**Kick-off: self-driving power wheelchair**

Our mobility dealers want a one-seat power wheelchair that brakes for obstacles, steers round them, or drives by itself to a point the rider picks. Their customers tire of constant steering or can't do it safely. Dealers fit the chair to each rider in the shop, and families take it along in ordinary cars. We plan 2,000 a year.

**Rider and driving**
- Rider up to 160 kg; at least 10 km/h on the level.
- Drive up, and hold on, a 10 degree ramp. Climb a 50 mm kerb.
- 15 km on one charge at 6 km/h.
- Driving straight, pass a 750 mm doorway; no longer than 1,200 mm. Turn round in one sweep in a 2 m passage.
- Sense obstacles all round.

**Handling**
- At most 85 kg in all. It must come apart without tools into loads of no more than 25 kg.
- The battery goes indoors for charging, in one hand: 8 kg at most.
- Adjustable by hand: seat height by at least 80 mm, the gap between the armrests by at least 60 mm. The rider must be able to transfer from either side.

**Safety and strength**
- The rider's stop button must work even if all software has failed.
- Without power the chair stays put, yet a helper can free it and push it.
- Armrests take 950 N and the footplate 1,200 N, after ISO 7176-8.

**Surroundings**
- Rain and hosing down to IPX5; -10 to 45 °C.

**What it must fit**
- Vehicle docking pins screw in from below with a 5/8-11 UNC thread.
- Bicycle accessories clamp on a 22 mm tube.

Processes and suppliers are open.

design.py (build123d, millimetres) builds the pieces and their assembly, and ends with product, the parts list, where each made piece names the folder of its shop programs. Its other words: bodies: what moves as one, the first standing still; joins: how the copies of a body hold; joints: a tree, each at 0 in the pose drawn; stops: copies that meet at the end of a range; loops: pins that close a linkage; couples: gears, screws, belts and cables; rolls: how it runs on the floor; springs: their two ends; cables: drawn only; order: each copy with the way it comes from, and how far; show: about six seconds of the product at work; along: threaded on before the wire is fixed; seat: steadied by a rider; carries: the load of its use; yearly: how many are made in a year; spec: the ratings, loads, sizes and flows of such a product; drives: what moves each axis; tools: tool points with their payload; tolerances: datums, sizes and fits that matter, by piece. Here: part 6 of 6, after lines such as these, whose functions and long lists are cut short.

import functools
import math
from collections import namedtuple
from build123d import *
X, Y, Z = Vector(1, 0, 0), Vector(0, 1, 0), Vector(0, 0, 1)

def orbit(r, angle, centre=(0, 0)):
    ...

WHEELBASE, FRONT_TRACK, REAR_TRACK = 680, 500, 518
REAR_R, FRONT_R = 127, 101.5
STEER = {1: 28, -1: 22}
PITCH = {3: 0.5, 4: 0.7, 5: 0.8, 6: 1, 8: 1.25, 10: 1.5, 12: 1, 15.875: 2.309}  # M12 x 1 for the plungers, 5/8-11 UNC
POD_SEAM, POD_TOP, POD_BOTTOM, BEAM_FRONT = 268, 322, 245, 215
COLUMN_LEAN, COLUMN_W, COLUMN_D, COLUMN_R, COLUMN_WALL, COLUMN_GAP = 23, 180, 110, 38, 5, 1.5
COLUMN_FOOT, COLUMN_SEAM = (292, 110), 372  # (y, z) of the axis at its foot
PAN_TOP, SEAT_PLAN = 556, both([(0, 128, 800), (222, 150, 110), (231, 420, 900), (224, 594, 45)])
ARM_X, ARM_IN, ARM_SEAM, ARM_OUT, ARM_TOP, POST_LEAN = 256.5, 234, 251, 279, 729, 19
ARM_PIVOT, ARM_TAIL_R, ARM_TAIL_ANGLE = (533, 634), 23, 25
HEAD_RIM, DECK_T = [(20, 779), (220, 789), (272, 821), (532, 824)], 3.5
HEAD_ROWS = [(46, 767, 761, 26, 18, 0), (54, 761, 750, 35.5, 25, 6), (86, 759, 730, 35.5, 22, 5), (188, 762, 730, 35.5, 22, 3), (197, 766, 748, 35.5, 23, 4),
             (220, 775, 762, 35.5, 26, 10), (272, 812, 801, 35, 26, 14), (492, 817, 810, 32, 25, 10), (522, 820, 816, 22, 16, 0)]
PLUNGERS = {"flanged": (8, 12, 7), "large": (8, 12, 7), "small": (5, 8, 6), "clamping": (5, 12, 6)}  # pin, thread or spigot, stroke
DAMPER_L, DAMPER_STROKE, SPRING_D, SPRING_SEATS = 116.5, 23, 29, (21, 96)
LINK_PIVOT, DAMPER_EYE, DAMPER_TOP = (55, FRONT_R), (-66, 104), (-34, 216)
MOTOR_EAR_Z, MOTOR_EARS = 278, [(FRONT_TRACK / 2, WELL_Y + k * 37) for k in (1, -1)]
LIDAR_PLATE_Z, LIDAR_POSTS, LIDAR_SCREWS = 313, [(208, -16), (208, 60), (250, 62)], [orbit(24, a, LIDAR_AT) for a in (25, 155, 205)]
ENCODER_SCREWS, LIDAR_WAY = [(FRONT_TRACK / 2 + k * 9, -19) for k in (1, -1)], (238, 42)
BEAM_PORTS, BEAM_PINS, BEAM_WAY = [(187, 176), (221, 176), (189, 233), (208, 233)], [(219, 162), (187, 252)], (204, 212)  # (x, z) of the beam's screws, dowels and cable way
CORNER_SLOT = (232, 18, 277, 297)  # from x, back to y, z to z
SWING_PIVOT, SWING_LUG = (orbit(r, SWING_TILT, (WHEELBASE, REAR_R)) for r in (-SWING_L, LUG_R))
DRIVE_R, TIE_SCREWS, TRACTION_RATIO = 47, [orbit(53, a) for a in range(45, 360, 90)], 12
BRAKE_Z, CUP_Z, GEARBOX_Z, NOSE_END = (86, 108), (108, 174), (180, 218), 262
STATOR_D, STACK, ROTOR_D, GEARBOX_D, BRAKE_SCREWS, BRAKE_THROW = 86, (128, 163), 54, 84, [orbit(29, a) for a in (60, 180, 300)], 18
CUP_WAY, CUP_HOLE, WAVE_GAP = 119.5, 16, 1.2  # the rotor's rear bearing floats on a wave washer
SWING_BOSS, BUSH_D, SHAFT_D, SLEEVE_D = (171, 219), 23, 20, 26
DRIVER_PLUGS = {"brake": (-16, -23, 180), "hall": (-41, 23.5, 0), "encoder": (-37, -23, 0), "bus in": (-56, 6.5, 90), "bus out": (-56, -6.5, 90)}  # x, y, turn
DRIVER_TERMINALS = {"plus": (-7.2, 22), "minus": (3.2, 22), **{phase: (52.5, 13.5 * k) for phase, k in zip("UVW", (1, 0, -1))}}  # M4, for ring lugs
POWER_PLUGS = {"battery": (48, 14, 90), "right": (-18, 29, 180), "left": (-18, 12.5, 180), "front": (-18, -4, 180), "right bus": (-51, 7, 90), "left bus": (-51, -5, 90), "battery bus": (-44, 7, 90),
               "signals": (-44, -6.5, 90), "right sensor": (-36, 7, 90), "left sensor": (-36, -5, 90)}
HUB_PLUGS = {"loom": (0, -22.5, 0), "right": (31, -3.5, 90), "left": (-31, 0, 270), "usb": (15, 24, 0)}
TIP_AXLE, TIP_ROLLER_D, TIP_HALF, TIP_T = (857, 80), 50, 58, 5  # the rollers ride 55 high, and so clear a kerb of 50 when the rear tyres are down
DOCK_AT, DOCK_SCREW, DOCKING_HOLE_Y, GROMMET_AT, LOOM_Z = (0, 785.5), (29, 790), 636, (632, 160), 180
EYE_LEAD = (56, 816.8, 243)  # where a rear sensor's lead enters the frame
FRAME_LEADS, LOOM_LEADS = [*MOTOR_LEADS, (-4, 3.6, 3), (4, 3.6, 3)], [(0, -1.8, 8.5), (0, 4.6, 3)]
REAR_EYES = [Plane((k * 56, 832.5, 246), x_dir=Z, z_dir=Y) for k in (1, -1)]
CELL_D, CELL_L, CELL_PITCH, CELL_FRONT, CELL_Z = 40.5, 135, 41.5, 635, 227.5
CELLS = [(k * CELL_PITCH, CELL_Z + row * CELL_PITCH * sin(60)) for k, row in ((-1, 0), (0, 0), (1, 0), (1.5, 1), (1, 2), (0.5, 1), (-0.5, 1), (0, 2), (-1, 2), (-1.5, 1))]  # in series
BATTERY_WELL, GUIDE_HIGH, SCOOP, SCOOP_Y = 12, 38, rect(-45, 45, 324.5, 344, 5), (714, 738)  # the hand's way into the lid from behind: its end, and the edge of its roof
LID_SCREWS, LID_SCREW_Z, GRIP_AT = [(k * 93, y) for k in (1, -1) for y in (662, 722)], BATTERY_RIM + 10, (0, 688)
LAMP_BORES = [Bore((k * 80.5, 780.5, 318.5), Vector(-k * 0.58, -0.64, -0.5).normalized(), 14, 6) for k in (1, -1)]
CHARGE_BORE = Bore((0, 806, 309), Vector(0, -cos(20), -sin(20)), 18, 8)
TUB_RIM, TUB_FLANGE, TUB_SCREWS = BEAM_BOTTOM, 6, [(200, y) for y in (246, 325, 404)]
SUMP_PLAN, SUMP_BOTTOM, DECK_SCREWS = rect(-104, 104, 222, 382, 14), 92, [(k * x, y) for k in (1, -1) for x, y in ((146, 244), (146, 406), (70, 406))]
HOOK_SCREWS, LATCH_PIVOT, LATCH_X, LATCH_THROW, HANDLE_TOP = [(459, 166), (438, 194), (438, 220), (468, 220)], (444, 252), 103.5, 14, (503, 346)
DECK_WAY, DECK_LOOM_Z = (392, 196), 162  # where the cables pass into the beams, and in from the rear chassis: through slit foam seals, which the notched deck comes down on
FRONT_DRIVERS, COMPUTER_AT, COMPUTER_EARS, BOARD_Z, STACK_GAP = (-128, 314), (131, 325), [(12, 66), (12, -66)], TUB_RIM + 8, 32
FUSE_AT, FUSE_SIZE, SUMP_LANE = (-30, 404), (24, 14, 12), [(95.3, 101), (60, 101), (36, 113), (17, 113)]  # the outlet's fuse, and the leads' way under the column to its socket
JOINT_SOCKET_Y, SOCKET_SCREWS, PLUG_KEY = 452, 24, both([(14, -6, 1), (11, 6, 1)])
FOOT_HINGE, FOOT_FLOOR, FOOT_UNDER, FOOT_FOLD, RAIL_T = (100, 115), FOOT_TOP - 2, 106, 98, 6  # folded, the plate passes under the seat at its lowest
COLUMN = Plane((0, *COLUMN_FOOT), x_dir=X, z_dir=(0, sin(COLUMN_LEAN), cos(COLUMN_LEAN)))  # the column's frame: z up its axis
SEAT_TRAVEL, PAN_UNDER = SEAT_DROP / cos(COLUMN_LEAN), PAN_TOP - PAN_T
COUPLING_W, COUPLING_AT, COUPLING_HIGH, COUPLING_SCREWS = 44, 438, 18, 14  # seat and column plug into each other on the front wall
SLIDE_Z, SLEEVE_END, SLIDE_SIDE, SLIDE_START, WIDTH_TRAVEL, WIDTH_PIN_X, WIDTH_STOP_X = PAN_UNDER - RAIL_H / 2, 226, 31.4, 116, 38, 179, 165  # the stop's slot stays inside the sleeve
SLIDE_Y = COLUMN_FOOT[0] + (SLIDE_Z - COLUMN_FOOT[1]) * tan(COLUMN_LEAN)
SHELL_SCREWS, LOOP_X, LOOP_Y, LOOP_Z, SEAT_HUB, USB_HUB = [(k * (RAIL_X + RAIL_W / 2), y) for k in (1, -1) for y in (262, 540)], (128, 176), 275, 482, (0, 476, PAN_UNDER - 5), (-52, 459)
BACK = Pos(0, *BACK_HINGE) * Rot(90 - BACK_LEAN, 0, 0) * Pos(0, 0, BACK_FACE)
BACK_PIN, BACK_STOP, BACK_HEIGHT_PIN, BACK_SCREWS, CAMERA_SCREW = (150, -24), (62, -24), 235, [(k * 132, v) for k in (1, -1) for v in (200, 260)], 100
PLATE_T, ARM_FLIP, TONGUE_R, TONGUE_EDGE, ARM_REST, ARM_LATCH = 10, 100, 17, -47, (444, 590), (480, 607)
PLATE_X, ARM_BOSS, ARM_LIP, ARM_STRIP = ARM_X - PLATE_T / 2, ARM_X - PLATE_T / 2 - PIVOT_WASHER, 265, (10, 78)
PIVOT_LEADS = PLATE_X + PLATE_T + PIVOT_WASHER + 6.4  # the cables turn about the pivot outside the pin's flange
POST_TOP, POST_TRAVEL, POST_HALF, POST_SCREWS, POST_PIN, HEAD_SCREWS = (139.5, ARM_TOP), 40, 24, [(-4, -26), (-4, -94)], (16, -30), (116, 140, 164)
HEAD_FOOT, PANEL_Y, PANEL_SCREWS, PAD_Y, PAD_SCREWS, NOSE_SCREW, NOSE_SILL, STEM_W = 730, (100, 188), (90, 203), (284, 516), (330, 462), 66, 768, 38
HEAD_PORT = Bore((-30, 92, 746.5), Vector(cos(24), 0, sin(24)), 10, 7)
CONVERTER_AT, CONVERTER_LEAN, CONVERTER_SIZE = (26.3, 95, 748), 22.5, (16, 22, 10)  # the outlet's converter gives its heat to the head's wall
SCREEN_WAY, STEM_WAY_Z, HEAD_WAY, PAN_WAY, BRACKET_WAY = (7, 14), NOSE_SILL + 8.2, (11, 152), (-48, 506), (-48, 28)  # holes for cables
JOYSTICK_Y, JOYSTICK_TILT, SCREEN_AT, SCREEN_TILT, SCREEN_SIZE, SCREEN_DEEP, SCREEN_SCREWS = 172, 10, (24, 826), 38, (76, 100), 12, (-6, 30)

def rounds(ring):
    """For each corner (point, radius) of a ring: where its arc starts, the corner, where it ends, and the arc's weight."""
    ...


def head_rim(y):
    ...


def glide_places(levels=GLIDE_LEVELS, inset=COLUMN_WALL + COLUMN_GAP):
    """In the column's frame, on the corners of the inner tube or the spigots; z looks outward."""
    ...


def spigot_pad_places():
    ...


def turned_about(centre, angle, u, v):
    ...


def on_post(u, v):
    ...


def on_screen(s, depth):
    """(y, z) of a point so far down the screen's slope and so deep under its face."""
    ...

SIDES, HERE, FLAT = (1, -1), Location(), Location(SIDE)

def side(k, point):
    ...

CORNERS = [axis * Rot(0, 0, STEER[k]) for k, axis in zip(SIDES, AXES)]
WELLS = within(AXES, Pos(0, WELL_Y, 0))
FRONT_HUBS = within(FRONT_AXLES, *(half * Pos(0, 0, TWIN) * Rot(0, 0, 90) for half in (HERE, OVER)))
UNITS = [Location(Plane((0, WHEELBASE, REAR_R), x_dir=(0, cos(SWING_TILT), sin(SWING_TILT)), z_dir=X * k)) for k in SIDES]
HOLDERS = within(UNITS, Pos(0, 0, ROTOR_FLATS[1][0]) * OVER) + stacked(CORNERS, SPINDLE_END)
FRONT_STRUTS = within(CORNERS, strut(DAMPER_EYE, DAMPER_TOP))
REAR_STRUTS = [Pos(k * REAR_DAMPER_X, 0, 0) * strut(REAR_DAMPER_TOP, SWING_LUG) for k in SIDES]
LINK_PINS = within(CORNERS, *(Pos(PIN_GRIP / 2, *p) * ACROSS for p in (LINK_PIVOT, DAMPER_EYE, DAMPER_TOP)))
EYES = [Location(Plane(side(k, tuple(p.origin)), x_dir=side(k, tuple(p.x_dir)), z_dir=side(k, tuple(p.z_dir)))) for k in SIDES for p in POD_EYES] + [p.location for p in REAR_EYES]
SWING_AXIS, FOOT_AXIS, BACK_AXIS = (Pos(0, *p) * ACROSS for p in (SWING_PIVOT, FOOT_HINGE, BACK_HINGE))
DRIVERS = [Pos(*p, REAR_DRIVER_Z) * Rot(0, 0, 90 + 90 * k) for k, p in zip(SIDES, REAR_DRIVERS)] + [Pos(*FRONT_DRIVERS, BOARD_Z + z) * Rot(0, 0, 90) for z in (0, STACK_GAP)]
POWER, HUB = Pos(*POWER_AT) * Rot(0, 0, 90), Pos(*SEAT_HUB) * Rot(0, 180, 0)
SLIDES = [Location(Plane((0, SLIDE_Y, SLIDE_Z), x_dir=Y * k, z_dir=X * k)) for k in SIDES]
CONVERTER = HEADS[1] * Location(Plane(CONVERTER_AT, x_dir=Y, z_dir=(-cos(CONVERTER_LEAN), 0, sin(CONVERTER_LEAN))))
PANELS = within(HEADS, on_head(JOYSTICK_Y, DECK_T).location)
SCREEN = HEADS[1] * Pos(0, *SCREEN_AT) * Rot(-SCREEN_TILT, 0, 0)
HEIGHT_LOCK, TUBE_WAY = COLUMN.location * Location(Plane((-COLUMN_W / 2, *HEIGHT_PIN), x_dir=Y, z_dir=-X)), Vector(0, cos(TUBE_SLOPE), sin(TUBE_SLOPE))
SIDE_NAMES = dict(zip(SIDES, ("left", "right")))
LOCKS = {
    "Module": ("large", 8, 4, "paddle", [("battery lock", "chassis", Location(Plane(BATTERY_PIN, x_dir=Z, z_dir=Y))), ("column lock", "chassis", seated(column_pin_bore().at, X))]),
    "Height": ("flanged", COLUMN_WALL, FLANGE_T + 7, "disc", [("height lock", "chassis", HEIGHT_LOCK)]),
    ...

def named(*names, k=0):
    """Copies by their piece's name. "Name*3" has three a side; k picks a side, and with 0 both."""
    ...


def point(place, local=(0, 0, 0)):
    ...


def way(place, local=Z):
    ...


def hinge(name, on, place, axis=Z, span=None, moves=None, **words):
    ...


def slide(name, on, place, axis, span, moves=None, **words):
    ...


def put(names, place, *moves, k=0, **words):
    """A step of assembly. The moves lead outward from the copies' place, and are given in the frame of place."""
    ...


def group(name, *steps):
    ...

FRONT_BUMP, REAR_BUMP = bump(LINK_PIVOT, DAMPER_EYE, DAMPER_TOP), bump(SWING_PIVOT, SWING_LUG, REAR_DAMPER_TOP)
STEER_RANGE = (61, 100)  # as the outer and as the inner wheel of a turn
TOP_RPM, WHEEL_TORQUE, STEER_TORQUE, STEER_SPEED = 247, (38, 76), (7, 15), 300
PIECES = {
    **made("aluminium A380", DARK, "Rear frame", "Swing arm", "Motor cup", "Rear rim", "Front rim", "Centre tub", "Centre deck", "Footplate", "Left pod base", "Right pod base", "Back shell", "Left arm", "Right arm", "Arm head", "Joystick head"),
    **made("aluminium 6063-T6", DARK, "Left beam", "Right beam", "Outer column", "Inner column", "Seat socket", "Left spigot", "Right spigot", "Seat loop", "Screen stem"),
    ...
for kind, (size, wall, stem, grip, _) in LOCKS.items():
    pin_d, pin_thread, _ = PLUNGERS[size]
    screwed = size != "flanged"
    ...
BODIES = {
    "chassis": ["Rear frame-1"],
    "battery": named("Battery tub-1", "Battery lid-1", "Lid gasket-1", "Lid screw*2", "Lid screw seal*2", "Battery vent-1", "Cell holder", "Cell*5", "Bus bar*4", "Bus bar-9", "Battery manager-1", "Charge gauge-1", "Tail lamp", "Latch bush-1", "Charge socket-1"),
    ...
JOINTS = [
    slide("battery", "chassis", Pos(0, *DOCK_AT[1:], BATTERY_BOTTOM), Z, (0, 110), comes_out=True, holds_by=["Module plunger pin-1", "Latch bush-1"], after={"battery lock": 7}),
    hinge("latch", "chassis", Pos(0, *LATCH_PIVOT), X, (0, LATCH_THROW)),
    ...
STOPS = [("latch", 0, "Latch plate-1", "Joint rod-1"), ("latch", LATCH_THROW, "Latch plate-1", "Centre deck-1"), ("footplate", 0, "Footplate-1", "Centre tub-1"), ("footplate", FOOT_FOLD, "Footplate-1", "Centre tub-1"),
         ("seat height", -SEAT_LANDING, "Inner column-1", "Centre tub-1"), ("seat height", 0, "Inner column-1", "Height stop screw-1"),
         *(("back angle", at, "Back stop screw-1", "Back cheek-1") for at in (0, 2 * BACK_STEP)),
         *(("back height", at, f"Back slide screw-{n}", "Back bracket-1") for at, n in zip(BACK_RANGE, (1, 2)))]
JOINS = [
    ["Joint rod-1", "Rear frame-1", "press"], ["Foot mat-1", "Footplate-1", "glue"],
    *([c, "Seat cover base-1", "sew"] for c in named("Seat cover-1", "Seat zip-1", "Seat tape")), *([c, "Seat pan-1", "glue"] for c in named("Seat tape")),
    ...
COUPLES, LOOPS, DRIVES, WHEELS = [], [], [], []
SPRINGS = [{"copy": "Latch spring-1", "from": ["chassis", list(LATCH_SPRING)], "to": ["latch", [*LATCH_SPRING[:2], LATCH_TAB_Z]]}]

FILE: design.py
for i, (k, s) in enumerate(SIDE_NAMES.items()):
    def on(*names):
        return named(*names, k=k)

    def one(name):
        return on(name)[0]

    S, corner, unit = s.title(), CORNERS[i], UNITS[i]
    pins, clips, magnets = on("Link pin*3"), on("Link pin clip*3"), [[f"Magnet holder-{n}", f"Encoder magnet-{n}"] for n in (i + 1, i + 3)]
    BODIES |= {
        f"{s} fork": on("Fork", "Fork dowel", "Link bush", "Steering spindle", "Spindle pulley", "Spindle nut", "Steering bearing inner ring*2", "Bearing spacer", "Front mudguard", "Front mudguard screw*2") + [*magnets[1], pins[2], clips[2]],
        f"{s} steering motor": on("Steering motor shaft", "Motor pulley"),
        f"{s} link": on("Link plate*2", "Front axle", "Wheel bearing inner ring*4", "Wheel clip*2") + pins[:2] + clips[:2],
        f"{s} swing arm": on("Swing arm", "Swing bush*2", "Output bearing outer ring*2", "Output seal", "Reducer case", "Traction stator", "Rotor bearing outer ring*2", "Motor cup", "Tie screw*4", "Brake body",
                             "Brake screw*3", "Wheel encoder", "Wave washer", "Motor cable seal", "Lug pin", "Lug pin clip"),
        f"{s} rear wheel": on("Output shaft", "Output clip", "Output bearing inner ring*2", "Reducer carrier", "Rear rim", "Rear tyre", "Wheel bolt*4", "Rear disc", "Rear disc screw*2"),
        f"{s} rotor": on("Rotor shaft", "Traction rotor", "Rotor bearing inner ring*2", "Reducer sun", "Brake disc") + magnets[0],
        f"{s} brake release": on("Brake release lever"),
        f"{s} roller": on("Anti-tip roller"),
        f"{s} width clamp": [],
        f"{s} carrier": on("Arm slide", "Arm tongue", "Pivot bush", "Outer carrier cover", "Inner carrier cover", "Carrier screw*2"),
        f"{s} arm": on(f"{S} arm-1", f"{S} arm trim-1", f"{S} headlight-1", "Arm washer*2", "Arm shoulder screw*2", "Pivot washer*2", "Pivot pin", "Pivot end washer", "Arm pivot screw", "Trim screw*3"),
        f"{s} head": on("Arm post", "Arm spine", "Head bush", "Head screw*3", "Arm deck", "Arm deck screw", "Spine screw*3", "Arm pad", "Nose screw")
        + (["Arm head-1", "Keypad-1", "Nose sensor-1"] if k > 0 else named("Joystick head-1", "Outlet-1", "Outlet converter-1", "Joystick panel-1", "Screen stem-1", "Screen case-1", "Screen screw", "Display-1", "Front camera-1")),
    }
    outer, inner = STEER_RANGE[::k]
    JOINTS += [
        hinge(f"{s} steering", "chassis", corner * Pos(0, 0, POD_SEAM), Z, (-outer - STEER[k], inner - STEER[k]), f"{s} fork"),
        hinge(f"{s} steering motor", "chassis", WELLS[i] * Pos(0, 0, MOTOR_EAR_Z)),
        hinge(f"{s} link", f"{s} fork", corner * Pos(0, *LINK_PIVOT), -X, (0, FRONT_BUMP)),
        hinge(f"{s} swing arm", "chassis", Pos(k * sum(SWING_BOSS) / 2, *SWING_PIVOT), X, (0, REAR_BUMP)),
        hinge(f"{s} rear wheel", f"{s} swing arm", Pos(k * REAR_TRACK / 2, WHEELBASE, REAR_R), X),
        hinge(f"{s} rotor", f"{s} swing arm", Pos(k * sum(STACK) / 2, WHEELBASE, REAR_R), X),
        hinge(f"{s} brake release", f"{s} swing arm", Pos(k * (BRAKE_Z[0] - 2), WHEELBASE, REAR_R), X, (-BRAKE_THROW, 0), holds_by=on("Brake release lever", "Brake body")),
        hinge(f"{s} roller", "chassis", Pos(k * (TIP_HALF + 8), *TIP_AXLE), X),
        slide(f"{s} width", "seat", SLIDES[i] * Pos(0, 0, WIDTH_PIN_X), Z, (0, WIDTH_TRAVEL), f"{s} carrier", after={f"{s} width clamp": 180, f"{s} width lock": 6}, holds_by=on("Width plunger", "Arm slide")),
        {**hinge(f"{s} width clamp", "seat", LOCKS["Width"][-1][i][2], Z, (0, 9 * 360), comes_out=True), "type": "screw", "pitch": PITCH[12]},
        hinge(f"{s} arm flip", f"{s} carrier", Pos(k * ARM_X, *ARM_PIVOT), -X, (0, ARM_FLIP), f"{s} arm", after={f"{s} arm latch": 6}, holds_by=on("Arm plunger pin", "Arm tongue")),
        slide(f"{s} arm height", f"{s} arm", Pos(k * ARM_X, *on_post(*POST_SCREWS[0])) * Rot(POST_LEAN, 0, 0), Z, (0, POST_TRAVEL), f"{s} head", after={f"{s} arm height lock": 6},
              holds_by=on("Post plunger pin", "Arm post")),
    ]
    STOPS += [*((f"{s} width", at, one("Arm slide"), one("Width stop screw")) for at in (0, WIDTH_TRAVEL)), *((f"{s} arm flip", at, f"{S} arm-1", one("Arm tongue")) for at in (0, ARM_FLIP)),
              *((f"{s} arm height", at, one("Arm post"), screw) for at, screw in zip((0, POST_TRAVEL), on("Arm shoulder screw*2")))]
    for j, twin in enumerate(("left", "right")):
        n, name = 2 * i + j + 1, f"{s} front wheel, {twin} twin"
        rings, screws = (f"Wheel bearing outer ring-{2 * n - 1}", f"Wheel bearing outer ring-{2 * n}"), (f"Front disc screw-{2 * n - 1}", f"Front disc screw-{2 * n}")
        BODIES[name] = [f"Front rim-{n}", f"Front tyre-{n}", f"Front disc-{n}", *rings, *screws]
        JOINTS += [hinge(name, f"{s} link", Pos(FRONT_HUBS[n - 1].position) * Rot(0, 0, STEER[k]), X)]
        JOINS += [[f"Front tyre-{n}", f"Front rim-{n}", "glue"], *([r, f"Front rim-{n}", "press"] for r in rings)]
    for end, n, place, foot, top, sway in (("front", i + 1, FRONT_STRUTS[i], f"{s} link", f"{s} fork", 9), ("rear", i + 3, REAR_STRUTS[i], "chassis", f"{s} swing arm", 4.5)):
        body, piston = f"{s} {end} damper", f"{s} {end} piston"
        BODIES |= {body: [f"Damper body-{n}"], piston: [f"Damper rod-{n}", f"Damper clevis-{n}"]}
        JOINTS += [hinge(body, foot, place, X, (0, sway)), slide(piston, body, place * Pos(0, 0, 60), Z, (-DAMPER_STROKE, 0))]
        LOOPS += [{"between": [piston, top], "at": point(place, (0, 0, DAMPER_L)), "axis": way(place, X)}]
        SPRINGS += [{"copy": f"{end.title()} spring-{i + 1}", "from": [body, point(place, (0, 0, SPRING_SEATS[0]))], "to": [piston, point(place, (0, 0, SPRING_SEATS[1]))]}]
    JOINS += [
        *([c, one("Swing arm"), "press"] for c in on("Swing bush*2", "Output bearing outer ring*2", "Output seal")),
        [one("Output clip"), one("Output shaft"), "snap"], [one("Swing shaft clip"), "Swing shaft-1", "snap"], [one("Motor cable seal"), one("Motor cup"), "snap"],
        *([c, f"{S} pod base-1", "snap"] for c in on("Blanking plug*2")),
        [one("Traction rotor"), one("Rotor shaft"), "press"], [magnets[0][0], one("Rotor shaft"), "glue"], *([*pair, "glue"] for pair in magnets), [one("Wheel encoder"), one("Brake body"), "glue"],
        [one("Traction stator"), one("Motor cup"), "glue"], [one("Motor pulley"), one("Steering motor shaft"), "glue"],  # retaining compound; the pulley is driven by flats
        [one("Rear tyre"), one("Rear rim"), "glue"], *([c, f"{S} beam-1", "glue"] for c in on("Beam cap", "Way seal")), *([c, f"{S} beam-1", "press"] for c in on("Pod dowel*2", "Hook dowel*2")),
        [one("Steering spindle"), one("Fork"), "press"], [one("Fork dowel"), one("Fork"), "press"], [one("Link bush"), one("Fork"), "press"], [magnets[1][0], one("Steering spindle"), "glue"],
        *([c, one("Front axle"), "press"] for c in on("Link plate*2")),
        *([c, f"{S} pod base-1", "press"] for c in on("Steering bearing outer ring*2", "Steering seal")), *([c, f"{S} pod shell-1", "glue"] for c in on("Range sensor pair*2", f"{S} corner sensor-1", "Lidar seal")),
        [one("Pivot bush"), one("Arm tongue"), "press"], [one("Arm slide"), one("Arm tongue"), "weld"],
        *([c, one("Seat rail"), "weld"] for c in on("Arm sleeve", "Seat rib*3")), [f"{S} headlight-1", f"{S} arm trim-1", "glue"], [one("Arm pad"), one("Arm deck"), "glue"],
    ]
    COUPLES += [{"follows": f"{s} steering motor", "drive": f"{s} steering", "between": on("Motor pulley", "Spindle pulley"), "belt": one("Steering belt")},
                {"follows": f"{s} rotor", "drive": f"{s} rear wheel", "ratio": TRACTION_RATIO, "between": on("Reducer sun", "Reducer carrier"), "unit": True}]
    DRIVES += [{"joint": f"{s} rear wheel", "by": on("Traction stator", "Traction rotor"), "rated": WHEEL_TORQUE[0], "peak": WHEEL_TORQUE[1], "speed": TOP_RPM * 6, "brake": True},
               {"joint": f"{s} steering", "by": on("Steering motor", "Steering motor shaft"), "rated": STEER_TORQUE[0], "peak": STEER_TORQUE[1], "speed": STEER_SPEED}]
    WHEELS += [[f"{s} rear wheel", one("Rear tyre")]]

BODIES["joystick"] = ["Joystick knob-1"]
JOINTS += [{**hinge("joystick", "right head", PANELS[1], Z, (-JOYSTICK_TILT, JOYSTICK_TILT), holds_by=["Joystick knob-1", "Joystick panel-1"]), "type": "ball"}]
for kind, (size, *_, locks) in LOCKS.items():
    for n, (name, body, place) in enumerate(locks, 1):
        BODIES[body].append(f"{kind} plunger-{n}")
        BODIES[name] = [f"{kind} plunger pin-{n}"]
        JOINTS += [slide(name, body, place, Z, (0, PLUNGERS[size][2]), holds_by=[f"{kind} plunger pin-{n}", f"{kind} plunger-{n}"])]


def lock_step(kind, n):
    return put(f"{kind} plunger-{n}, {kind} plunger pin-{n}", LOCKS[kind][-1][n - 1][2], Z * 26)


def bearing(name, n, place, move):
    return put(f"{name} bearing outer ring-{n}, {name} bearing inner ring-{n}", place, move)


def strut_steps(name, n, spring, place):
    return group(name, put(f"Damper body-{n}, Damper rod-{n}", place), put(spring, place, Z * 85), put(f"Damper clevis-{n}", place, Z * 15))


def traction_steps(i, k, s):
    u = UNITS[i]
    return [
        group(f"{s} reducer", put("Reducer case, Reducer sun, Reducer carrier", u, k=k)),
        group(f"{s} rotor", put("Rotor shaft", u, k=k), put("Traction rotor", u, Z * -90, k=k), bearing("Rotor", 2 * i + 2, u, Z * 30)),
        *(group(f"magnet {n}", put(f"Magnet holder-{n}", HERE), put(f"Encoder magnet-{n}", HOLDERS[n - 1], Z * 10)) for n in (i + 1, i + 3)),
        group(f"{s} cup", put("Motor cup", u, k=k), put("Wave washer", u, Z * 70, k=k), bearing("Rotor", 2 * i + 1, u, Z * 70), put("Traction stator", u, Z * 60, k=k), put("Motor cable seal", u, X * -12, k=k)),
        group(f"{s} traction unit", put("Swing arm", u, k=k), put(f"Swing bush-{2 * i + 1}", u, Z * -25), put(f"Swing bush-{2 * i + 2}", u, Z * 25),
              bearing("Output", 2 * i + 1, u, Z * -55), bearing("Output", 2 * i + 2, u, Z * 25), put("Output seal", u, Z * 12, k=k), put("Output shaft", u, Z * 70, k=k),
              put("Output clip", u, Z * -45, k=k), put(f"@{s} reducer", u, Z * -45), put(f"@{s} rotor", u, Z * -30), put(f"@{s} cup", u, Z * -100), put("Tie screw*4", u, Z * -70, k=k),
              put("Brake body, Brake disc, Brake release lever", u, Z * -35, k=k), put("Brake screw*3", u, Z * -45, k=k), put(f"@magnet {i + 1}", u, Z * -10), put("Wheel encoder", u, Z * -18, k=k)),
        group(f"{s} rear wheel", put("Rear rim", u, k=k), put("Rear tyre", u, Z * -65, k=k)),
        strut_steps(f"{s} rear strut", i + 3, f"Rear spring-{i + 1}", REAR_STRUTS[i]),
    ]


def hang_traction(i, k, s):
    u = UNITS[i]
    return [put("Shaft sleeve", u, Z * 75, k=k), put(f"@{s} traction unit", u, Z * 230), put("Swing shaft clip", u, Z * 10, k=k),
            put(f"@{s} rear strut", REAR_STRUTS[i], Y * -45, X * k * 50), put("Damper screw", u, Z * 35, k=k), put("Lug pin", u, Z * 35, k=k), put("Lug pin clip", u, X * 20, k=k)]


def guard_steps(i, k, s):
    u = UNITS[i]
    return [put("Rubber washer*2", u, Z * 10, k=k), put("Rear mudguard", u, Z * 90, k=k), put("Rear mudguard screw*2", u, Z * 90, k=k), put("Mudguard nut*2", u, Z * -11, Y * -60 * k, k=k)]


def close_rear(i, k, s):
    u = UNITS[i]
    return [put(f"@{s} rear wheel", u, Z * 70), put("Wheel bolt*4", u, Z * 30, k=k), put("Rear disc", u, Z * 15, k=k), put("Rear disc screw*2", u, Z * 20, k=k),
            put("Anti-tip roller", u, Z * 20, k=k), put("Roller axle", u, Z * 32, k=k), put("Roller nut", u, Z * -10, k=k)]


def corner_steps(i, k, s):
    c, S, wheels = CORNERS[i], s.title(), (2 * i + 1, 2 * i + 2)
    pins = [(put(f"Link pin-{3 * i + j}", c, X * 35), put(f"Link pin clip-{3 * i + j}", LINK_PINS[3 * i + j - 1], X * -16)) for j in (1, 2, 3)]
    return [
        *(group(f"front wheel {n}", put(f"Front rim-{n}", HERE), put(f"Front tyre-{n}", FRONT_HUBS[n - 1], Z * -32), bearing("Wheel", 2 * n - 1, FRONT_HUBS[n - 1], Z * -14),
                bearing("Wheel", 2 * n, FRONT_HUBS[n - 1], Z * 24)) for n in wheels),
        group(f"{s} link", put("Front axle", c, k=k), put(f"Link plate-{wheels[0]}", c, X * 35), put(f"Link plate-{wheels[1]}", c, X * -35)),
        strut_steps(f"{s} front strut", i + 1, f"Front spring-{i + 1}", FRONT_STRUTS[i]),
        group(f"{s} fork", put("Fork", c, k=k), put("Steering spindle", c, Z * 50, k=k), put("Fork dowel", c, X * 40, k=k), put("Link bush", c, X * 20, k=k), put(f"@{s} link", c, Z * -40), *pins[0], put(f"@{s} front strut", FRONT_STRUTS[i], Y * -70), *pins[1], *pins[2],
              put("Front mudguard", c, Z * 100, k=k), put("Front mudguard screw*2", c, Z * 20, k=k),
              *(step for n in wheels for hub in FRONT_HUBS[n - 1:n] for step in (put(f"@front wheel {n}", hub, Z * 45), put(f"Wheel clip-{n}", hub, X * -18, Z * 20), put(f"Front disc-{n}", hub, Z * 15),
                                                                                put(f"Front disc screw-{2 * n - 1}, Front disc screw-{2 * n}", hub, Z * 20)))),
        group(f"{s} pod", put(f"{S} pod base-1", HERE), put(f"Drain valve-{i + 8}", HERE, Z * -10), bearing("Steering", 2 * i + 1, c, Z * -25), put("Bearing spacer", c, Z * 25, k=k), bearing("Steering", 2 * i + 2, c, Z * 35), put("Steering seal", c, Z * -12, k=k)),
        group(f"{s} belt", put("Motor pulley", c, k=k), put("Steering belt", HERE, Y * 40, Z * 30, k=k)),
        group(f"{s} lidar", put("Lidar plate", c, k=k), put("Steering encoder", c, Z * -10, k=k), put("Encoder screw*2", c, Z * 15, k=k), put("Lidar, Lidar window", c, Z * 10, k=k), put("Lidar screw*3", c, Z * -15, k=k)),
        group(f"{s} shell", put(f"{S} pod shell-1", c), put("Lidar seal", c, Z * 10, k=k), *(put(f"Range sensor pair-{n}", EYES[n - 1], Z * 15) for n in wheels), put(f"{S} corner sensor-1", HERE, Vector(k * 20, -20, 0))),
    ]


def pod_steps(i, k, s):
    c = CORNERS[i]
    return [put(f"@{s} pod", HERE, Y * -40), put("Pod screw*4", HERE, Y * -130, k=k), put("Blanking plug*2", HERE, Y * -10, k=k), put(f"@{s} fork", c, Z * -85),
            put("Spindle pulley", c, Z * 35, k=k), put("Spindle nut", c, Z * 15, k=k), put(f"@magnet {i + 3}", c, Z * 10),
            put("Steering motor, Steering motor shaft", c, Z * 85, k=k), put("Motor screw*2", c, Z * 30, k=k), put(f"@{s} belt", c, Z * 30),
            put("Standoff*3", c, Z * 35, k=k), put(f"@{s} lidar", c, Z * 20), put("Plate screw*3", c, Z * 20, k=k), put(f"@{s} shell", c, Z * 135),
            put(f"Shell screw-{3 * i + 1}, Shell screw-{3 * i + 2}", HERE, Z * -61, Vector(-k, -3, -2.5), Vector(-k * 40, -70, 0)),  # the fork is steered aside for the driver
            put(f"Shell screw-{3 * i + 3}", HERE, Z * -160)]


def arm_steps(i, k, s):
    S, u, out = s.title(), SLIDES[i], X * k
    nose = [put("Nose sensor-1", HERE, Z * 25)] if k > 0 else [put("Screen stem-1", HERE, Z * 30)]
    screen = [put("Screen case-1", SCREEN, Z * 20), put("Screen screw", SCREEN, Z * 22), put("Display-1", SCREEN, Z * 10), put("Front camera-1", HERE, Y * -16)] * (k < 0)
    return [
        group(f"{s} head", put("Arm head-1" if k > 0 else "Joystick head-1", HERE), put("Head bush", HERE, Z * 60, k=k),
              *[put("Outlet-1", HERE, HEAD_PORT.along * -16), put("Outlet converter-1", HERE, Z * 50)] * (k < 0)),
        group(f"{s} trim", put(f"{S} arm trim-1", HERE), put(f"{S} headlight-1", HERE, out * -20)),
        group(f"{s} arm", put("Arm tongue", u, k=k), put("Arm slide", u, Z * -20, k=k), put("Outer carrier cover", u, Z * 20, k=k), put("Inner carrier cover", u, Z * -147, k=k), put("Carrier screw*2", u, Z * -40, k=k),
              put("Pivot bush", u, Z * 15, k=k), put(f"Pivot washer-{2 * i + 1}", u, Z * -10), put(f"{S} arm-1", u, Z * -30), put(f"Pivot washer-{2 * i + 2}", u, Z * 10), put("Pivot pin", u, Z * 35, k=k),
              put("Pivot end washer", u, Z * -10, k=k), put("Arm pivot screw", u, Z * -25, k=k), put("Arm post", u, Z * 25, k=k), put("Arm washer*2", u, Z * 15, k=k), put("Arm shoulder screw*2", u, Z * 30, k=k),
              lock_step("Arm", i + 1), lock_step("Post", i + 1), put(f"@{s} trim", u, Z * 35), put("Trim screw*3", u, Z * -30, k=k),
              put(f"@{s} head", HERE, Z * 20), put("Arm spine", HERE, Z * 95, k=k), put("Head screw*3", HERE, Z * 75, k=k), *nose, put("Nose screw", HERE, Z * 25, k=k), put("Arm deck", HERE, Z * 15, k=k),
              put("Keypad-1" if k > 0 else "Joystick panel-1, Joystick knob-1", PANELS[i], Z * 35), put("Arm deck screw, Spine screw*3", HERE, Z * 20, k=k), put("Arm pad", HERE, Z * 15, k=k), *screen),
    ]


def each(steps):
    return [step for i, (k, s) in enumerate(SIDE_NAMES.items()) for step in steps(i, k, s)]


UP, DOWN, UP_COLUMN = Z * 40, Z * -40, COLUMN.z_dir
ORDER = [
    *each(traction_steps),
    group("rear cover", put("Rear cover-1", HERE), put("Range sensor pair-5, Range sensor pair-6", HERE, Y * 15), put("Bay gasket-1", HERE, Z * 90), *each(guard_steps)),
    group("anti-tip", put("Anti-tip bar-1", HERE), put("Anti-tip leg-1", HERE, X * 10), put("Anti-tip leg-2", HERE, X * -10)),
    group("rear chassis", put("Rear frame-1", HERE), put("Joint rod-1", HERE, X * 345), put("Swing shaft-1", HERE, X * 400), put("Grommet-1", HERE, X * 12), put("Grommet-2", HERE, X * -12), put("Loom grommet-1", HERE, Y * -12),
          put("Sensor cable seal", HERE, Y * 12), put("Drain valve*3", HERE, Z * -10), put("Thermal pad", HERE, Z * 125), put("Driver board-1, Driver board-2, Power board-1", HERE, Z * 145), put("Board screw*6", HERE, Z * 150), put("Dock socket-1", HERE, Z * 80), put("Dock screw", HERE, Z * 70),
          put("@anti-tip", HERE, DOWN), put("Anti-tip screw*2", HERE, DOWN), *each(hang_traction), put("Frame gasket-1", HERE, UP), put("@rear cover", HERE, Z * 60), put("Cover screw*2", HERE, Z * -160), *each(close_rear)),
    *each(corner_steps),
    group("deck", put("Centre deck-1", HERE), put("Glide screw-1", HERE, X * 15), put("Glide screw-2", HERE, X * -15)),
    group("footplate", put("Footplate-1", HERE), put("Foot mat-1", HERE, UP)),
    group("latch", put("Latch rod-1", HERE), put("Latch plate-1", HERE, X * 75), put("Latch plate-2", HERE, X * -75), put("Latch tab-1", HERE, X * 10),
          put("Latch handle-1", HERE, Vector(0, *HANDLE_TOP) - Vector(0, *LATCH_PIVOT))),
    *(group(f"{s} beam", put(f"{s.title()} beam-1", HERE), put("Beam cap", HERE, Y * 10, k=k), put("Hook plate", HERE, X * -k * 10, k=k), put("Hook screw*4", HERE, X * -k * 20, k=k),
            put("Hook dowel*2", HERE, X * -k * 20, k=k), put("Pod dowel*2", HERE, Y * -20, k=k), put("Way seal", HERE, X * -k * 10, k=k)) for k, s in SIDE_NAMES.items()),
    # The pods' leads are plugged into the lower driver before the upper goes on, and the deck comes down over all cables last
    group("front chassis", put("Centre tub-1", HERE), put("Drain valve-7", HERE, Z * -10), put("Loom socket", HERE, Z * 60), put("Socket screw*2", HERE, Z * 60), put("Loom seal-1", HERE, UP),
          put("Fuse holder-1", HERE, UP), put("Driver board-3", HERE, UP), put("Board spacer*2", HERE, UP), put("Computer-1", HERE, UP), put("Computer screw", HERE, Z * 60),
          put("@footplate", HERE, Y * -80), put("Footplate rod-1", HERE, X * 280), put("Footplate clip-1", FOOT_AXIS, X * -16), put("Footplate clip-2", FOOT_AXIS, X * -16),
          put("@left beam", HERE, X * 80), put("@right beam", HERE, X * -80), put("Tub screw*3", HERE, DOWN), *each(pod_steps),
          put("Driver board-4", HERE, UP), put(", ".join(f"Board screw-{n}" for n in range(13, 17)), HERE, UP),
          put("@deck", HERE, Z * 140), put("Deck screw*3", HERE, DOWN)),
    *each(arm_steps),
    group("seat frame", put("Seat pan-1", HERE), put("Left spigot-1, Right spigot-1", HERE, DOWN), put("Seat socket-1", HERE, UP_COLUMN * -145), put("Seat rail", HERE, DOWN),
          put("Seat rib*3", HERE, DOWN), put("Cross tube-1", HERE, DOWN), put("Arm sleeve", HERE, DOWN), put("Seat loop", HERE, DOWN), put("Back cheek", HERE, Y * 60)),
    group("accessory tube", put("Accessory tube-1", HERE), put("Tube insert", HERE, TUBE_WAY * -65)),
    group("seat upholstery", put("Seat cover base-1", HERE), put("Seat zip-1", HERE, DOWN), put("Seat tape", HERE, DOWN), put("Seat cushion-1", HERE, UP), put("Seat cover-1", HERE, Z * 90)),
    group("back upholstery", put("Back lining-1", BACK), put("Back tape", BACK, Z * -10), put("Back cushion-1", BACK, Z * 35), put("Back cover-1", BACK, Z * 50)),
    group("back", put("Back bracket-1", BACK), put("Bracket grommet-1", BACK, Z * -15), put("Rear camera-1", BACK, Z * -20), put("Camera screw-1", BACK, Z * 20), put("Back shell-1", BACK, Z * 20), put("Back washer*2", BACK, Z * -10), put("Back slide screw*2", BACK, Z * -25),
          lock_step("Back", 3), put("@back upholstery", BACK, Z * 35)),
    group("seat", put("@seat frame", HERE), *(put(f"Spigot pad-{n}", COLUMN.location * p.location, Z * 8) for n, p in enumerate(spigot_pad_places(), 1)),
          put("Cable bush-1", HERE, X * 145), put("Cable bush-2", HERE, X * -145), put("Hub spacer*2", HERE, UP_COLUMN * -150), put("Hub board-1", HERE, UP_COLUMN * -150), put("Hub screw*2", HERE, Z * -60),
          put("USB hub-1", HERE, UP_COLUMN * -150), put("Seat receptacle-1", HERE, UP_COLUMN * -150), put("Coupling screw-3, Coupling screw-4", COLUMN.location, Y * -15),
          put("@left arm", HERE, X * 120), put("@right arm", HERE, X * -120), put("Width stop screw-1", HERE, Y * 15), put("Width stop screw-2", HERE, Y * -15), lock_step("Width", 1), lock_step("Width", 2),
          put("Undershell-1", HERE, Z * -48, UP_COLUMN * -100), put("Undershell screw*2", HERE, DOWN), put("@back", BACK, Y * 200), put("Back rod-1", HERE, X * 370), put("Back rod clip-1", BACK_AXIS, X * -16),
          put("Back rod clip-2", BACK_AXIS, X * -16), put("Back stop screw-1", HERE, X * -20), put("Back stop screw-2", HERE, X * 20), lock_step("Back", 1), lock_step("Back", 2),
          put("Saddle washer-1, Saddle washer-2", HERE, X * 10), put("Saddle washer-3, Saddle washer-4", HERE, X * -10), put("@accessory tube", HERE, TUBE_WAY * 85),
          put("Left lap belt-1", HERE, X * 3, Z * 60), put("Right lap belt-1", HERE, X * -3, Z * 60),
          put("Tube screw-1, Belt screw-1", HERE, X * 40), put("Tube screw-2, Belt screw-2", HERE, X * -40), put("@seat upholstery", HERE, Y * -470)),
    group("inner column", put("Inner column-1", HERE), *(put(f"Glide pad-{n}", COLUMN.location * p.location, Z * 8) for n, p in enumerate(glide_places(), 1)),
          put("Gas spring tube-1, Gas spring rod-1", COLUMN.location, Y * -10, Z * -340), put("Gas spring screw-2", COLUMN.location, Y * 15),
          put("Column plug-1", COLUMN.location, Z * 70), put("Coupling screw-1, Coupling screw-2", COLUMN.location, Y * -15)),
    group("column", put("Outer column-1", HERE), put("@inner column", HERE, UP_COLUMN * 300), put("Gas spring screw-1", COLUMN.location, Y * 15), put("Height stop screw-1", HERE, X * 20), lock_step("Height", 1), put("Height lock screw", HERE, X * -20)),
    group("cell block", put("Cell holder-1", HERE), put("Cell*5", HERE, Y * 15), put("Cell holder-2", HERE, Y * 15), *(put(f"Bus bar-{n}", HERE, Y * (10 if n % 2 == 0 else -10)) for n in range(1, len(CELLS)))),
    group("battery lid", put("Battery lid-1", HERE), put("Charge gauge-1", HERE, UP), put("Charge socket-1", HERE, CHARGE_BORE.along * -16), *(put(f"Tail lamp-{n}", HERE, b.along * -12) for n, b in enumerate(LAMP_BORES, 1))),
    group("battery", put("Battery tub-1", HERE), put("Latch bush-1", HERE, Y * 12), put("Battery vent-1", HERE, Z * 110), put("Lid gasket-1", HERE, UP), put("Battery manager-1", HERE, Z * 115), put("@cell block", HERE, Z * 110),
          put("@battery lid", HERE, UP), put("Lid screw seal*2", HERE, Z * -110), put("Lid screw*2", HERE, Z * -125)),
    put("@rear chassis", HERE),
    put("@front chassis", Rot(12, 0, 0), Z * 28, Y * -150, turn={"at": [0, *SWING_PIVOT], "axis": [1, 0, 0], "angle": 12}),
    put("Loom plug-1", HERE, Z * 130), put("Latch spring-1", HERE, UP), put("@latch", HERE, Z * 50), put("Latch stop screw-1", HERE, Z * 50), put("Keeper screw-1", HERE, X * -20), put("Keeper screw-2", HERE, X * 20),
    put("Loom plug-2", HERE, Z * 20, UP_COLUMN * 160), put("@column", HERE, UP_COLUMN * 190), lock_step("Module", 2), put("@seat", HERE, UP_COLUMN * 190),
    put("Seat plunger-1, Seat plunger pin-1", HERE, COLUMN.y_dir * 13, Z * -50), put("@battery", HERE, Z * 110), lock_step("Module", 1),
]


# Electrics
#   32 V, 60 A fused: ten cells > battery manager > dock > power board. 36 V, 9 A: charge socket > battery manager > cells.
#   32 V switched, behind the power board's cut-off: 30 A to each rear driver, 10 A to the two front drivers and the outlet. The stop button beside the joystick lies in a loop
#     (right arm cable > hub board > column > computer > loom) that enables the cut-off and, by a core of the bus cables, a transistor in series with each brake.
#     When it opens, the drives lose their supply and the brakes close, with no controller taking part. The loop carries 12 mA into 680 ohms, and in every plug its return
#     lies beside a ground pin only, so that damp stops the chair. The power board's controller reads the loop and the hub's reads the button's second contact;
#     if either is open or they disagree, the former holds the loop low.
#   12 V, 5 A, from the power board's converter: computer 25 W, lidars 2 x 5 W, hub board with headlights, keypad and display 12 W. The power key beside
#     the joystick starts the converter by a core of the same cables; switched off, the chair draws 0.3 mA.
#   5 V, 1 A, and 3.3 V, made on each board: Hall sensors, encoders, range sensors, joystick, USB hub.
#   Traction motors: rear drivers, by three leads of 6 mm2 (31 A rated, 65 A peak) on ring lugs, and a Hall and thermistor cable. Brakes: the same drivers, 24 V
#     chopped from 32, 0.6 A, with the release lever's switch. Wheel encoders: the same drivers, SPI. Encoder plugs have a pitch of 1.5 mm and Hall plugs 2 mm, so that they can't be swapped. The battery manager warns by the bus before it refuses charge;
#     the drivers then slow the chair and brake in the motors' windings, and above 40 V they short the phases and let the brakes close.
#   Steering motors: front drivers, the lower for the left wheel, by a cable of 3 x 0.75 mm2 (2 A rated, 5 A peak), with Hall and encoder cables.
#   Lidars, and each pod's chain of range sensors: computer. Rear range sensors: power board. Tail lamps and charge gauge: battery manager.
#   USB-C outlet, 5 or 9 V at 3 A and 12 V at 2.5 A: its own converter in the joystick head, which takes 1 A from the switched 32 V by a pair of its own
#     (front chassis' socket > fuse of 2 A > column > right arm cable), so that nothing plugged into it can blow the joystick's fuse.
#   Joystick, keypad, nose sensor, headlights: hub board. Display and both cameras: the USB hub in the seat, and from there a shielded pair through
#     the column's connector and cable to the computer.
#   One CAN bus joins battery manager, power board, drivers, computer and hub board.


def cable(d, *route, finish="black rubber", bend=0):
    """A cable along straight runs, with bends of three diameters or more. A body's name in the route holds for the points after it."""
    body, stops = "chassis", []
    for item in route:
        if isinstance(item, str):
            body = item
        else:
            stops.append((body, Vector(item)))
    arcs = rounds([(p, (bend or 3.2 * d) * (0 < i < len(stops) - 1)) for i, (_, p) in enumerate(stops)])
    runs = [(b - a).normalized() for (_, a), (_, b) in zip(stops, stops[1:])]
    through = [(stops[0][0], stops[0][1], runs[0])]
    for (body, _), (start, _, end, _), before, after in zip(stops[1:], arcs[1:], runs, runs[1:]):
        through += [(body, start, before)] * ((start - through[-1][1]).length > 2) + [(body, end, after)]
    through.append((*stops[-1], runs[-1]))
    return {"d": d, "finish": finish, "through": [[body, [round(c, 2) for c in p], [round(c, 3) for c in run]] for body, p, run in through]}


def plugged(place, plug, z, aside=(0, 0)):
    """Out of a board's upright plug, as far as the height z."""
    x, y, foot = point(place, (plug[0] + aside[0], plug[1] + aside[1], 3))
    return (x, y, foot), (x, y, z)


def strand(k, points, a=0, b=0):
    """A left-hand way for side k, moved aside by a and up by b, so that several cables lie side by side."""
    return [(k * (x + a), y + a, z + b) for x, y, z in points]


def rear_cables(i, k, s):
    board, arm, (y, z), out = DRIVERS[i], f"{s} swing arm", GROMMET_AT, []
    *phases, hall, brake, encoder = (lead[:2] for lead in FRAME_LEADS)

    def to_motor(a, b):
        inside, wall = (side(k, point(UNITS[0], (-r, a, CUP_WAY + b))) for r in (STATOR_D / 2 - 4, DRIVE_R + 17 + a))
        return [*strand(k, [(72, y, z)], a, b), arm, (*wall[:2], 156 + b), wall, inside]

    for phase, (a, b), colour in zip("UVW"[::-k], phases, ("#c8a818", "#1c4fa0", "#1f7a3a")):
        out.append(cable(4, *plugged(board, DRIVER_TERMINALS[phase], z + b), *strand(k, [(29.5 - 2 * a, y, z)], a, b), *to_motor(a, b), finish=f"{colour} rubber"))
    for plug, (a, b), lane, end in (("hall", hall, 39, to_motor(*hall)), ("brake", brake, 40, [*strand(k, [(70, y, z)], *brake), arm, (k * 96, 636, 165), (k * 96, 655, 154)]),
                                    ("encoder", encoder, 23, [*strand(k, [(62, y, z)], *encoder), arm, (k * 72, 655, 152), (k * 72, 666.5, 139.7)])):
        out.append(cable(3, *plugged(board, DRIVER_PLUGS[plug], 170), (k * lane, 598, 170), (k * (lane - 4), y + a, z + b), *end))
    for pole, j, colour in (("plus", 1, "#b02018 rubber"), ("minus", -1, "black rubber")):
        foot, top = plugged(board, DRIVER_TERMINALS[pole], 184 + 2.5 * j)
        out.append(cable(4.5, *plugged(POWER, POWER_PLUGS[s], top[2], (2.85 * j, 0)), (k * 29, 640, top[2]), (k * 29, *top[1:]), top, foot, finish=colour))
    bus, eye = plugged(board, DRIVER_PLUGS["bus in"], 176), REAR_EYES[i].origin
    return out + [cable(3, *plugged(POWER, POWER_PLUGS[f"{s} bus"], 150), (k * 13, 620, 150), (k * 13, 562, 176), *bus[::-1]),
                  cable(3, (eye.X, eye.Y - 10, EYE_LEAD[2]), (eye.X, 803, EYE_LEAD[2]), (eye.X, 803, 198.8), (k * 39, 765, 198.8), (k * 39, 730, 160), *plugged(POWER, POWER_PLUGS[f"{s} sensor"], 160)[::-1])]

def front_cables(i, k, s):
    """Five strands go through the beam to each pod."""
    board, z, (y, high), (x, low) = DRIVERS[2 + i], BOARD_Z + STACK_GAP * i + 24, DECK_WAY, BEAM_WAY

    def to_pod(a, b):
        return strand(k, [(x, y, high), (x, 300, low), (x, 180, low)], a, b)

    def from_driver(start, lane, a, b):
        behind = [(lane, y + a, 174 + b), (60, y + a, 174 + b), (112, y + a, high + b)] if k > 0 else [(lane, y + a, high + b)]
        return [*start, *behind, *to_pod(a, b)]

    def from_plug(name, lane, a, b):
        foot, top = plugged(board, DRIVER_PLUGS[name], z)
        return from_driver([foot, top, (lane, top[1] + 14, z), (lane, y - 19, z)], lane, a, b)

    def from_computer(port, a, b):
        level, back = 175 - 3 * k + b, 412 + a
        behind = [(100, back, level), (80, y + 5 + a, 186 + b), (-60, y + 5 + a, 186 + b), (-112, y + a, high + b)] if k < 0 else [(port - 26, back, 180 + b), (port - 26, y + a, high + b)]
        return [(port, COMPUTER_AT[1] + 60, level), (port, back, level), *behind, *to_pod(a, b)]

    def pod(*points):
        return strand(k, points)

    return [cable(4.5, *from_driver([point(board, (*DRIVER_TERMINALS["V"], 6))], FRONT_DRIVERS[0], 0, -4.5), *pod((208, 152, 232), (208, 152, 300), (233, 131, 300), (233, 131, MOTOR_EAR_Z + 4))),
            cable(3, *from_plug("hall", -141, 4.5, -1), *pod((213, 162, 232), (213, 162, 294), (238, 139, 294), (238, 139, MOTOR_EAR_Z + 4))),
            cable(3, *from_plug("encoder", -114, -4.5, -1), *pod((199, 130, 245), (212, 100, 308), (216, 30, 308), (237, -3, 310.6))),
            cable(3.6, *from_computer(126, -2.5, 4), *pod((202, 142, 245), (208, 122, 309), (LIDAR_WAY[0], 88, 309), (LIDAR_WAY[0], 68, 300), (*LIDAR_WAY, 300), (*LIDAR_WAY, LIDAR_PLATE_Z + 3)), finish="#1c4fa0 rubber"),
            cable(3, *from_computer(134, 2.5, 4), *pod((202, 165, 240), (202, 160, 309), (268, 132, 309), (284, 108, 308))),
            cable(3, *pod((284, 104, 305), (270, 90, 307), (287, 50, 305), (287, CORNER_SLOT[1] - 0.5, 293))), cable(2.5, *pod((CORNER_SLOT[0] + 2, -54.5, 290), (217, -54.5, 290))),
            cable(4, (-2.5, JOINT_SOCKET_Y - 9, DECK_LOOM_Z + 4 * i - 2), (-2.5, 392 - 5 * i, DECK_LOOM_Z + 4 * i - 2), (-96 + 2 * i, 376, 164 + 4 * i), (-96, 340, z),
                  *plugged(board, DRIVER_TERMINALS["plus"], z, (5, 0))[::-1], finish="#b02018 rubber"),
            cable(5, (COMPUTER_AT[0] - 25.5, COLUMN_FOOT[0] + 5 * k, 188), *[(u, COLUMN_FOOT[0] + 5 * k, w) for u, w in ((SUMP_LANE[0][0], 176), *SUMP_LANE)])]


def usb_port(x, y, drop=0):
    return USB_HUB[0] + x, USB_HUB[1] + y, PAN_UNDER - 10 - drop


def arm_cables(i, k, s):
    """A loop in the column takes up the seat's width, a turn about the pivot the flip, and a bow in the elbow the arm's height."""
    x, (u, v) = PLATE_X + PLATE_T + 3, HEAD_WAY

    def about(*points):
        return [(PIVOT_LEADS, *turned_about(ARM_PIVOT, 32, *p)) for p in points]

    def to_elbow(start, aside, out, lane, up=0, r=15):
        y = aside - 1.5 * up
        return ["seat", start, (*start[:2], 492 - aside - 2 * up), *strand(k, [(66 - up, SLIDE_Y + aside, 492 - aside - 2 * up)]), f"{s} carrier",
                *strand(k, [(66 - up, SLIDE_Y + aside, SLIDE_Z + up), (x + 5, SLIDE_Y + aside, SLIDE_Z + up), (x, 467 + y, 564), (x, 470 + y, 590), *about((-26, -r), (r, -r))]),
                f"{s} arm", *strand(k, [*about((r, r), (-26, r)), (x + out, 452, lane), (x + out, 232, lane)])]

    def to_panel(a, out):
        return [*strand(k, [(x + out, 200, 583), (x + out, 163, 590), (x + out, *on_post(17, -98))]), f"{s} head",
                *strand(k, [(x + out, *on_post(15 + a, -40)), (ARM_X + u, v + a, HEAD_FOOT - 12), (ARM_X + u, v + a, head_rim(v) + DECK_T - 14)])]

    supply, lamp = (plugged(HUB, HUB_PLUGS[s], 0, (0, aside))[0] for aside in (2, -2))
    return [cable(4.5, *to_elbow(supply, 2, 0, 605), *to_panel(1.7, 0)), cable(2.5, *to_elbow(lamp, -2, 4, 611, r=8), *strand(k, [(x + 4, 180, 614), (x + 4, 156, 612), (x - 2, 141, 610)])),
            *[cable(3.2, *to_elbow(usb_port(10, 2), 0, 3.5, 604, 3.8, 11), *to_panel(-2.4, 3.9), finish="#1c4fa0 rubber")] * (k < 0)]


def column_cables():
    """Three turns inside the column take up the seat's travel. From the seat's receptacle, one lead goes to the hub board and one to the USB hub."""
    turns, middle = [point(COLUMN.location, (*orbit(36, 225 + 90 * n), 100 + 15 * n)) for n in range(12)], 18 - COLUMN_D / 2
    loom, usb = ([point(COLUMN.location, (x, 25 - COLUMN_D / 2 + v, COUPLING_AT + COUPLING_HIGH / 2)) for v in (0, reach)] for x, reach in ((16, 48), (-16, 22)))
    foot, top = plugged(HUB, HUB_PLUGS["loom"], 500)
    return [cable(7, (0, COLUMN_FOOT[0], SUMP_BOTTOM + 49), (0, COLUMN_FOOT[0], 172), *turns[:6], "seat", *turns[6:], *(point(COLUMN.location, (0, middle, COUPLING_AT - w)) for w in (56, COUPLING_HIGH)), bend=24),
            cable(3.5, "seat", *loom, (0, loom[1][1], top[2] - 8), top, foot), cable(3, "seat", *usb, usb_port(6, -7, 18), usb_port(6, -7), finish="#1c4fa0 rubber"),
            cable(2.5, "seat", *plugged(HUB, HUB_PLUGS["usb"], 522), usb_port(5, 8, 20), usb_port(5, 8))]


def outlet_cables():
    """The outlet's pair runs inside the column's cable and the right arm's; it joins the latter behind the hub board's plug, and leaves it under the joystick panel."""
    (x, y), half, z, lane = FUSE_AT, FUSE_SIZE[0] / 2, TUB_RIM + FUSE_SIZE[2] / 2, -SUMP_LANE[0][0]
    seat = [point(COLUMN.location, (-8, 25 - COLUMN_D / 2 + v, COUPLING_AT + COUPLING_HIGH / 2)) for v in (0, 40)]
    way, (_, width, height) = (-ARM_X - HEAD_WAY[0], HEAD_WAY[1] - 6), CONVERTER_SIZE
    feed, out = point(CONVERTER, (0, -width / 2, height / 2)), point(CONVERTER, (5, 0, height))
    return [cable(2.5, (1.2, JOINT_SOCKET_Y - 9, DECK_LOOM_Z - 4.4), (1.2, y + 12, DECK_LOOM_Z - 4.4), (1.2, y, z), (x + half, y, z)),
            cable(2.5, (x - half, y, z), (x - half - 14, y - 12, z), (lane, y - 26, z), (lane, COLUMN_FOOT[0], z), *((-u, COLUMN_FOOT[0], w) for u, w in SUMP_LANE)),
            cable(2.5, "seat", *seat, *plugged(HUB, HUB_PLUGS["right"], 514, (0, 6))[::-1]),
            cable(2, "right head", (*way, 775), (*way, 768), (*feed[:2], 768), feed),
            cable(3, "right head", out, (-ARM_X - 2.5, out[1], 755), *(Vector(HEAD_PORT.at) + HEAD_PORT.along * s - X * ARM_X for s in (21, 12.5)))]


WAY_Y, STEM_X = on_screen(SCREEN_WAY[1], SCREEN_DEEP)[0], SCREEN_WAY[0] - ARM_X
CABLES = [
    *(cable(4.5, "battery", (x, CELL_FRONT + CELL_L + 2, z), (-30, 786, z), finish=f) for (x, z), f in ((CELLS[0], "black rubber"), (CELLS[-1], "#b02018 rubber"))),
    cable(2.5, "battery", (CELLS[3][0], CELL_FRONT + CELL_L + 2, CELLS[3][1] + 8), (30, 786, 268)),
    *(cable(1.4, "battery", Vector(b.at) + b.along * 6 + Y * dy, *((math.copysign(20, b.at[0]), 789 + dy, z) for z in (300, 278.5)), finish=f)
      for b in LAMP_BORES for dy, f in ((-0.8, "black rubber"), (0.8, "#b02018 rubber"))),
    *(cable(2.6, "battery", CHARGE_BORE.along * 12 + CHARGE_BORE.at + X * x, CHARGE_BORE.along * 26 + CHARGE_BORE.at + X * x, (x, 786, 278.5), finish=f) for x, f in ((-5, "black rubber"), (5, "#b02018 rubber"))),
    cable(2, "battery", (*GRIP_AT, 346), (*GRIP_AT, 334), (SCOOP[1][0] + 9, GRIP_AT[1], 330), (SCOOP[1][0] + 9, 760, 324), (40, 784, 319), (12, 786, 296), (12, 786, 278.5)),
    *(cable(5, (x, DOCK_AT[1] - 9, 185), *plugged(POWER, POWER_PLUGS["battery"], 185, (0, -x - 10))[::-1], finish=f) for x, f in ((-12, "#b02018 rubber"), (-6, "black rubber"))),
    cable(3, (8, DOCK_AT[1] - 9, 185), (8, 740, 185), (12, 715, 145), *plugged(POWER, POWER_PLUGS["battery bus"], 145)[::-1]),
    cable(8.5, *plugged(POWER, POWER_PLUGS["front"], LOOM_Z + LOOM_LEADS[0][1]), (0, 600, LOOM_Z + LOOM_LEADS[0][1]), (0, JOINT_SOCKET_Y + 9, LOOM_Z + LOOM_LEADS[0][1])),
    cable(3, *plugged(POWER, POWER_PLUGS["signals"], 165), (8, 640, LOOM_Z + LOOM_LEADS[1][1]), (0, 600, LOOM_Z + LOOM_LEADS[1][1]), (0, JOINT_SOCKET_Y + 9, LOOM_Z + LOOM_LEADS[1][1])),
    cable(5, (2.7, JOINT_SOCKET_Y - 9, DECK_LOOM_Z), (2.7, 392, DECK_LOOM_Z), (88, 386, DECK_LOOM_Z), (COMPUTER_AT[0] - 25, 372, DECK_LOOM_Z)),
    cable(3, (COMPUTER_AT[0] - 25, 270, 180), (92, 246, 172), (-96, 246, 172), *plugged(DRIVERS[2], DRIVER_PLUGS["bus out"], 174)[::-1]),
    cable(3, *plugged(DRIVERS[2], DRIVER_PLUGS["bus in"], 176), (-134.5, 236, 176), (-134.5, 236, 206), *plugged(DRIVERS[3], DRIVER_PLUGS["bus in"], 206)[::-1]),
    *each(rear_cables), *each(front_cables), *column_cables(), *each(arm_cables),
    cable(3, "seat", usb_port(-8, 8), usb_port(-8, 8, 18), (*PAN_WAY, 524), (*PAN_WAY, PAN_TOP + 1.5), (PAN_WAY[0], 598, PAN_TOP + 1.5), "back bracket", point(BACK, (*BRACKET_WAY, 6)), point(BACK, (*BRACKET_WAY, -14)),
          point(BACK, (-6, CAMERA_SCREW - 13, -12))),
    cable(2, "left head", (ARM_X + 12, PANEL_Y[0] + 2.5, 774), (ARM_X + 12, HEAD_ROWS[0][0] + 9, 774)),
    cable(2, "right head", (STEM_X + 1, PANEL_Y[0] + 2.5, STEM_WAY_Z), (STEM_X + 1, WAY_Y, STEM_WAY_Z), (STEM_X + 1, WAY_Y, 817)),
    cable(1.2, "right head", (STEM_X - 1, PANEL_Y[0] + 2.5, STEM_WAY_Z), (STEM_X - 1, WAY_Y, STEM_WAY_Z), (STEM_X - 2, WAY_Y - 1, 785), (STEM_X - 4, 23, 786)),
    *outlet_cables(),
]

SHOW_RUN = 600
SHOW = [
    {"move": {f"{s} steering": -STEER[k] for k, s in SIDE_NAMES.items()}, "seconds": 0.6},
    {"move": {"roll": SHOW_RUN, **{j["name"]: math.degrees(SHOW_RUN / FRONT_R) for j in JOINTS if "twin" in j["name"]}}, "seconds": 1.8},
    {"move": {"left steering": -STEER_RANGE[0] - STEER[1], "right steering": -STEER_RANGE[1] - STEER[-1]}, "seconds": 0.9},
    {"move": {"left steering": 0, "right steering": 0, "left arm latch": 6, "height lock": 7}, "seconds": 0.9},
    {"move": {"left arm flip": 90, "seat height": -SEAT_TRAVEL}, "seconds": 1.1},
    {"move": {"footplate": FOOT_FOLD}, "seconds": 0.9},
]

product = {
    "name": "Self-driving power wheelchair", "yearly": 2000, "pieces": PIECES, "bodies": BODIES, "joins": JOINS, "joints": JOINTS,
    "stops": [{"joint": joint, "at": at, "between": pair} for joint, at, *pair in STOPS], "loops": LOOPS, "couples": COUPLES, "springs": SPRINGS, "drives": DRIVES, "cables": CABLES, "order": ORDER,
    "rolls": {"along": [0, -1, 0], "wheels": WHEELS}, "seat": "Seat cushion-1", "carries": [{"on": ["Seat pan-1"], "newtons": 1570}],
    "tools": [{"on": "Seat pan-1", "at": [0, 430, PAN_TOP], "payload_kg": 160}],
    "show": SHOW, "tolerances": {"together": [["Fork", "Steering spindle"], *([f"{S} beam", piece] for S in ("Left", "Right") for piece in (f"{S} pod base", "Hook plate"))]},
    # The rating is IPX5. Gaskets shut the battery and the rear bay, cables pass seals into motors and bays, bays and pods drain, and the boards are coated
    "spec": {"size": [None, 1046, None], "grams": 70000, "volts": 32, "watts": 1200, "ip": 45, "use": "vehicle, outdoor", "celsius": [-10, 45],
             "loads": [{"on": "Arm spine-1", "newtons": 950, "way": [0, 0, -1], "at": [ARM_X, sum(PAD_Y) / 2, HEAD_RIM[2][1]]},  # armrest and footplate by ISO 7176-8
                       {"on": "Footplate-1", "newtons": 1200, "way": [0, 0, -1], "at": [0, -30, FOOT_FLOOR]}]},
}
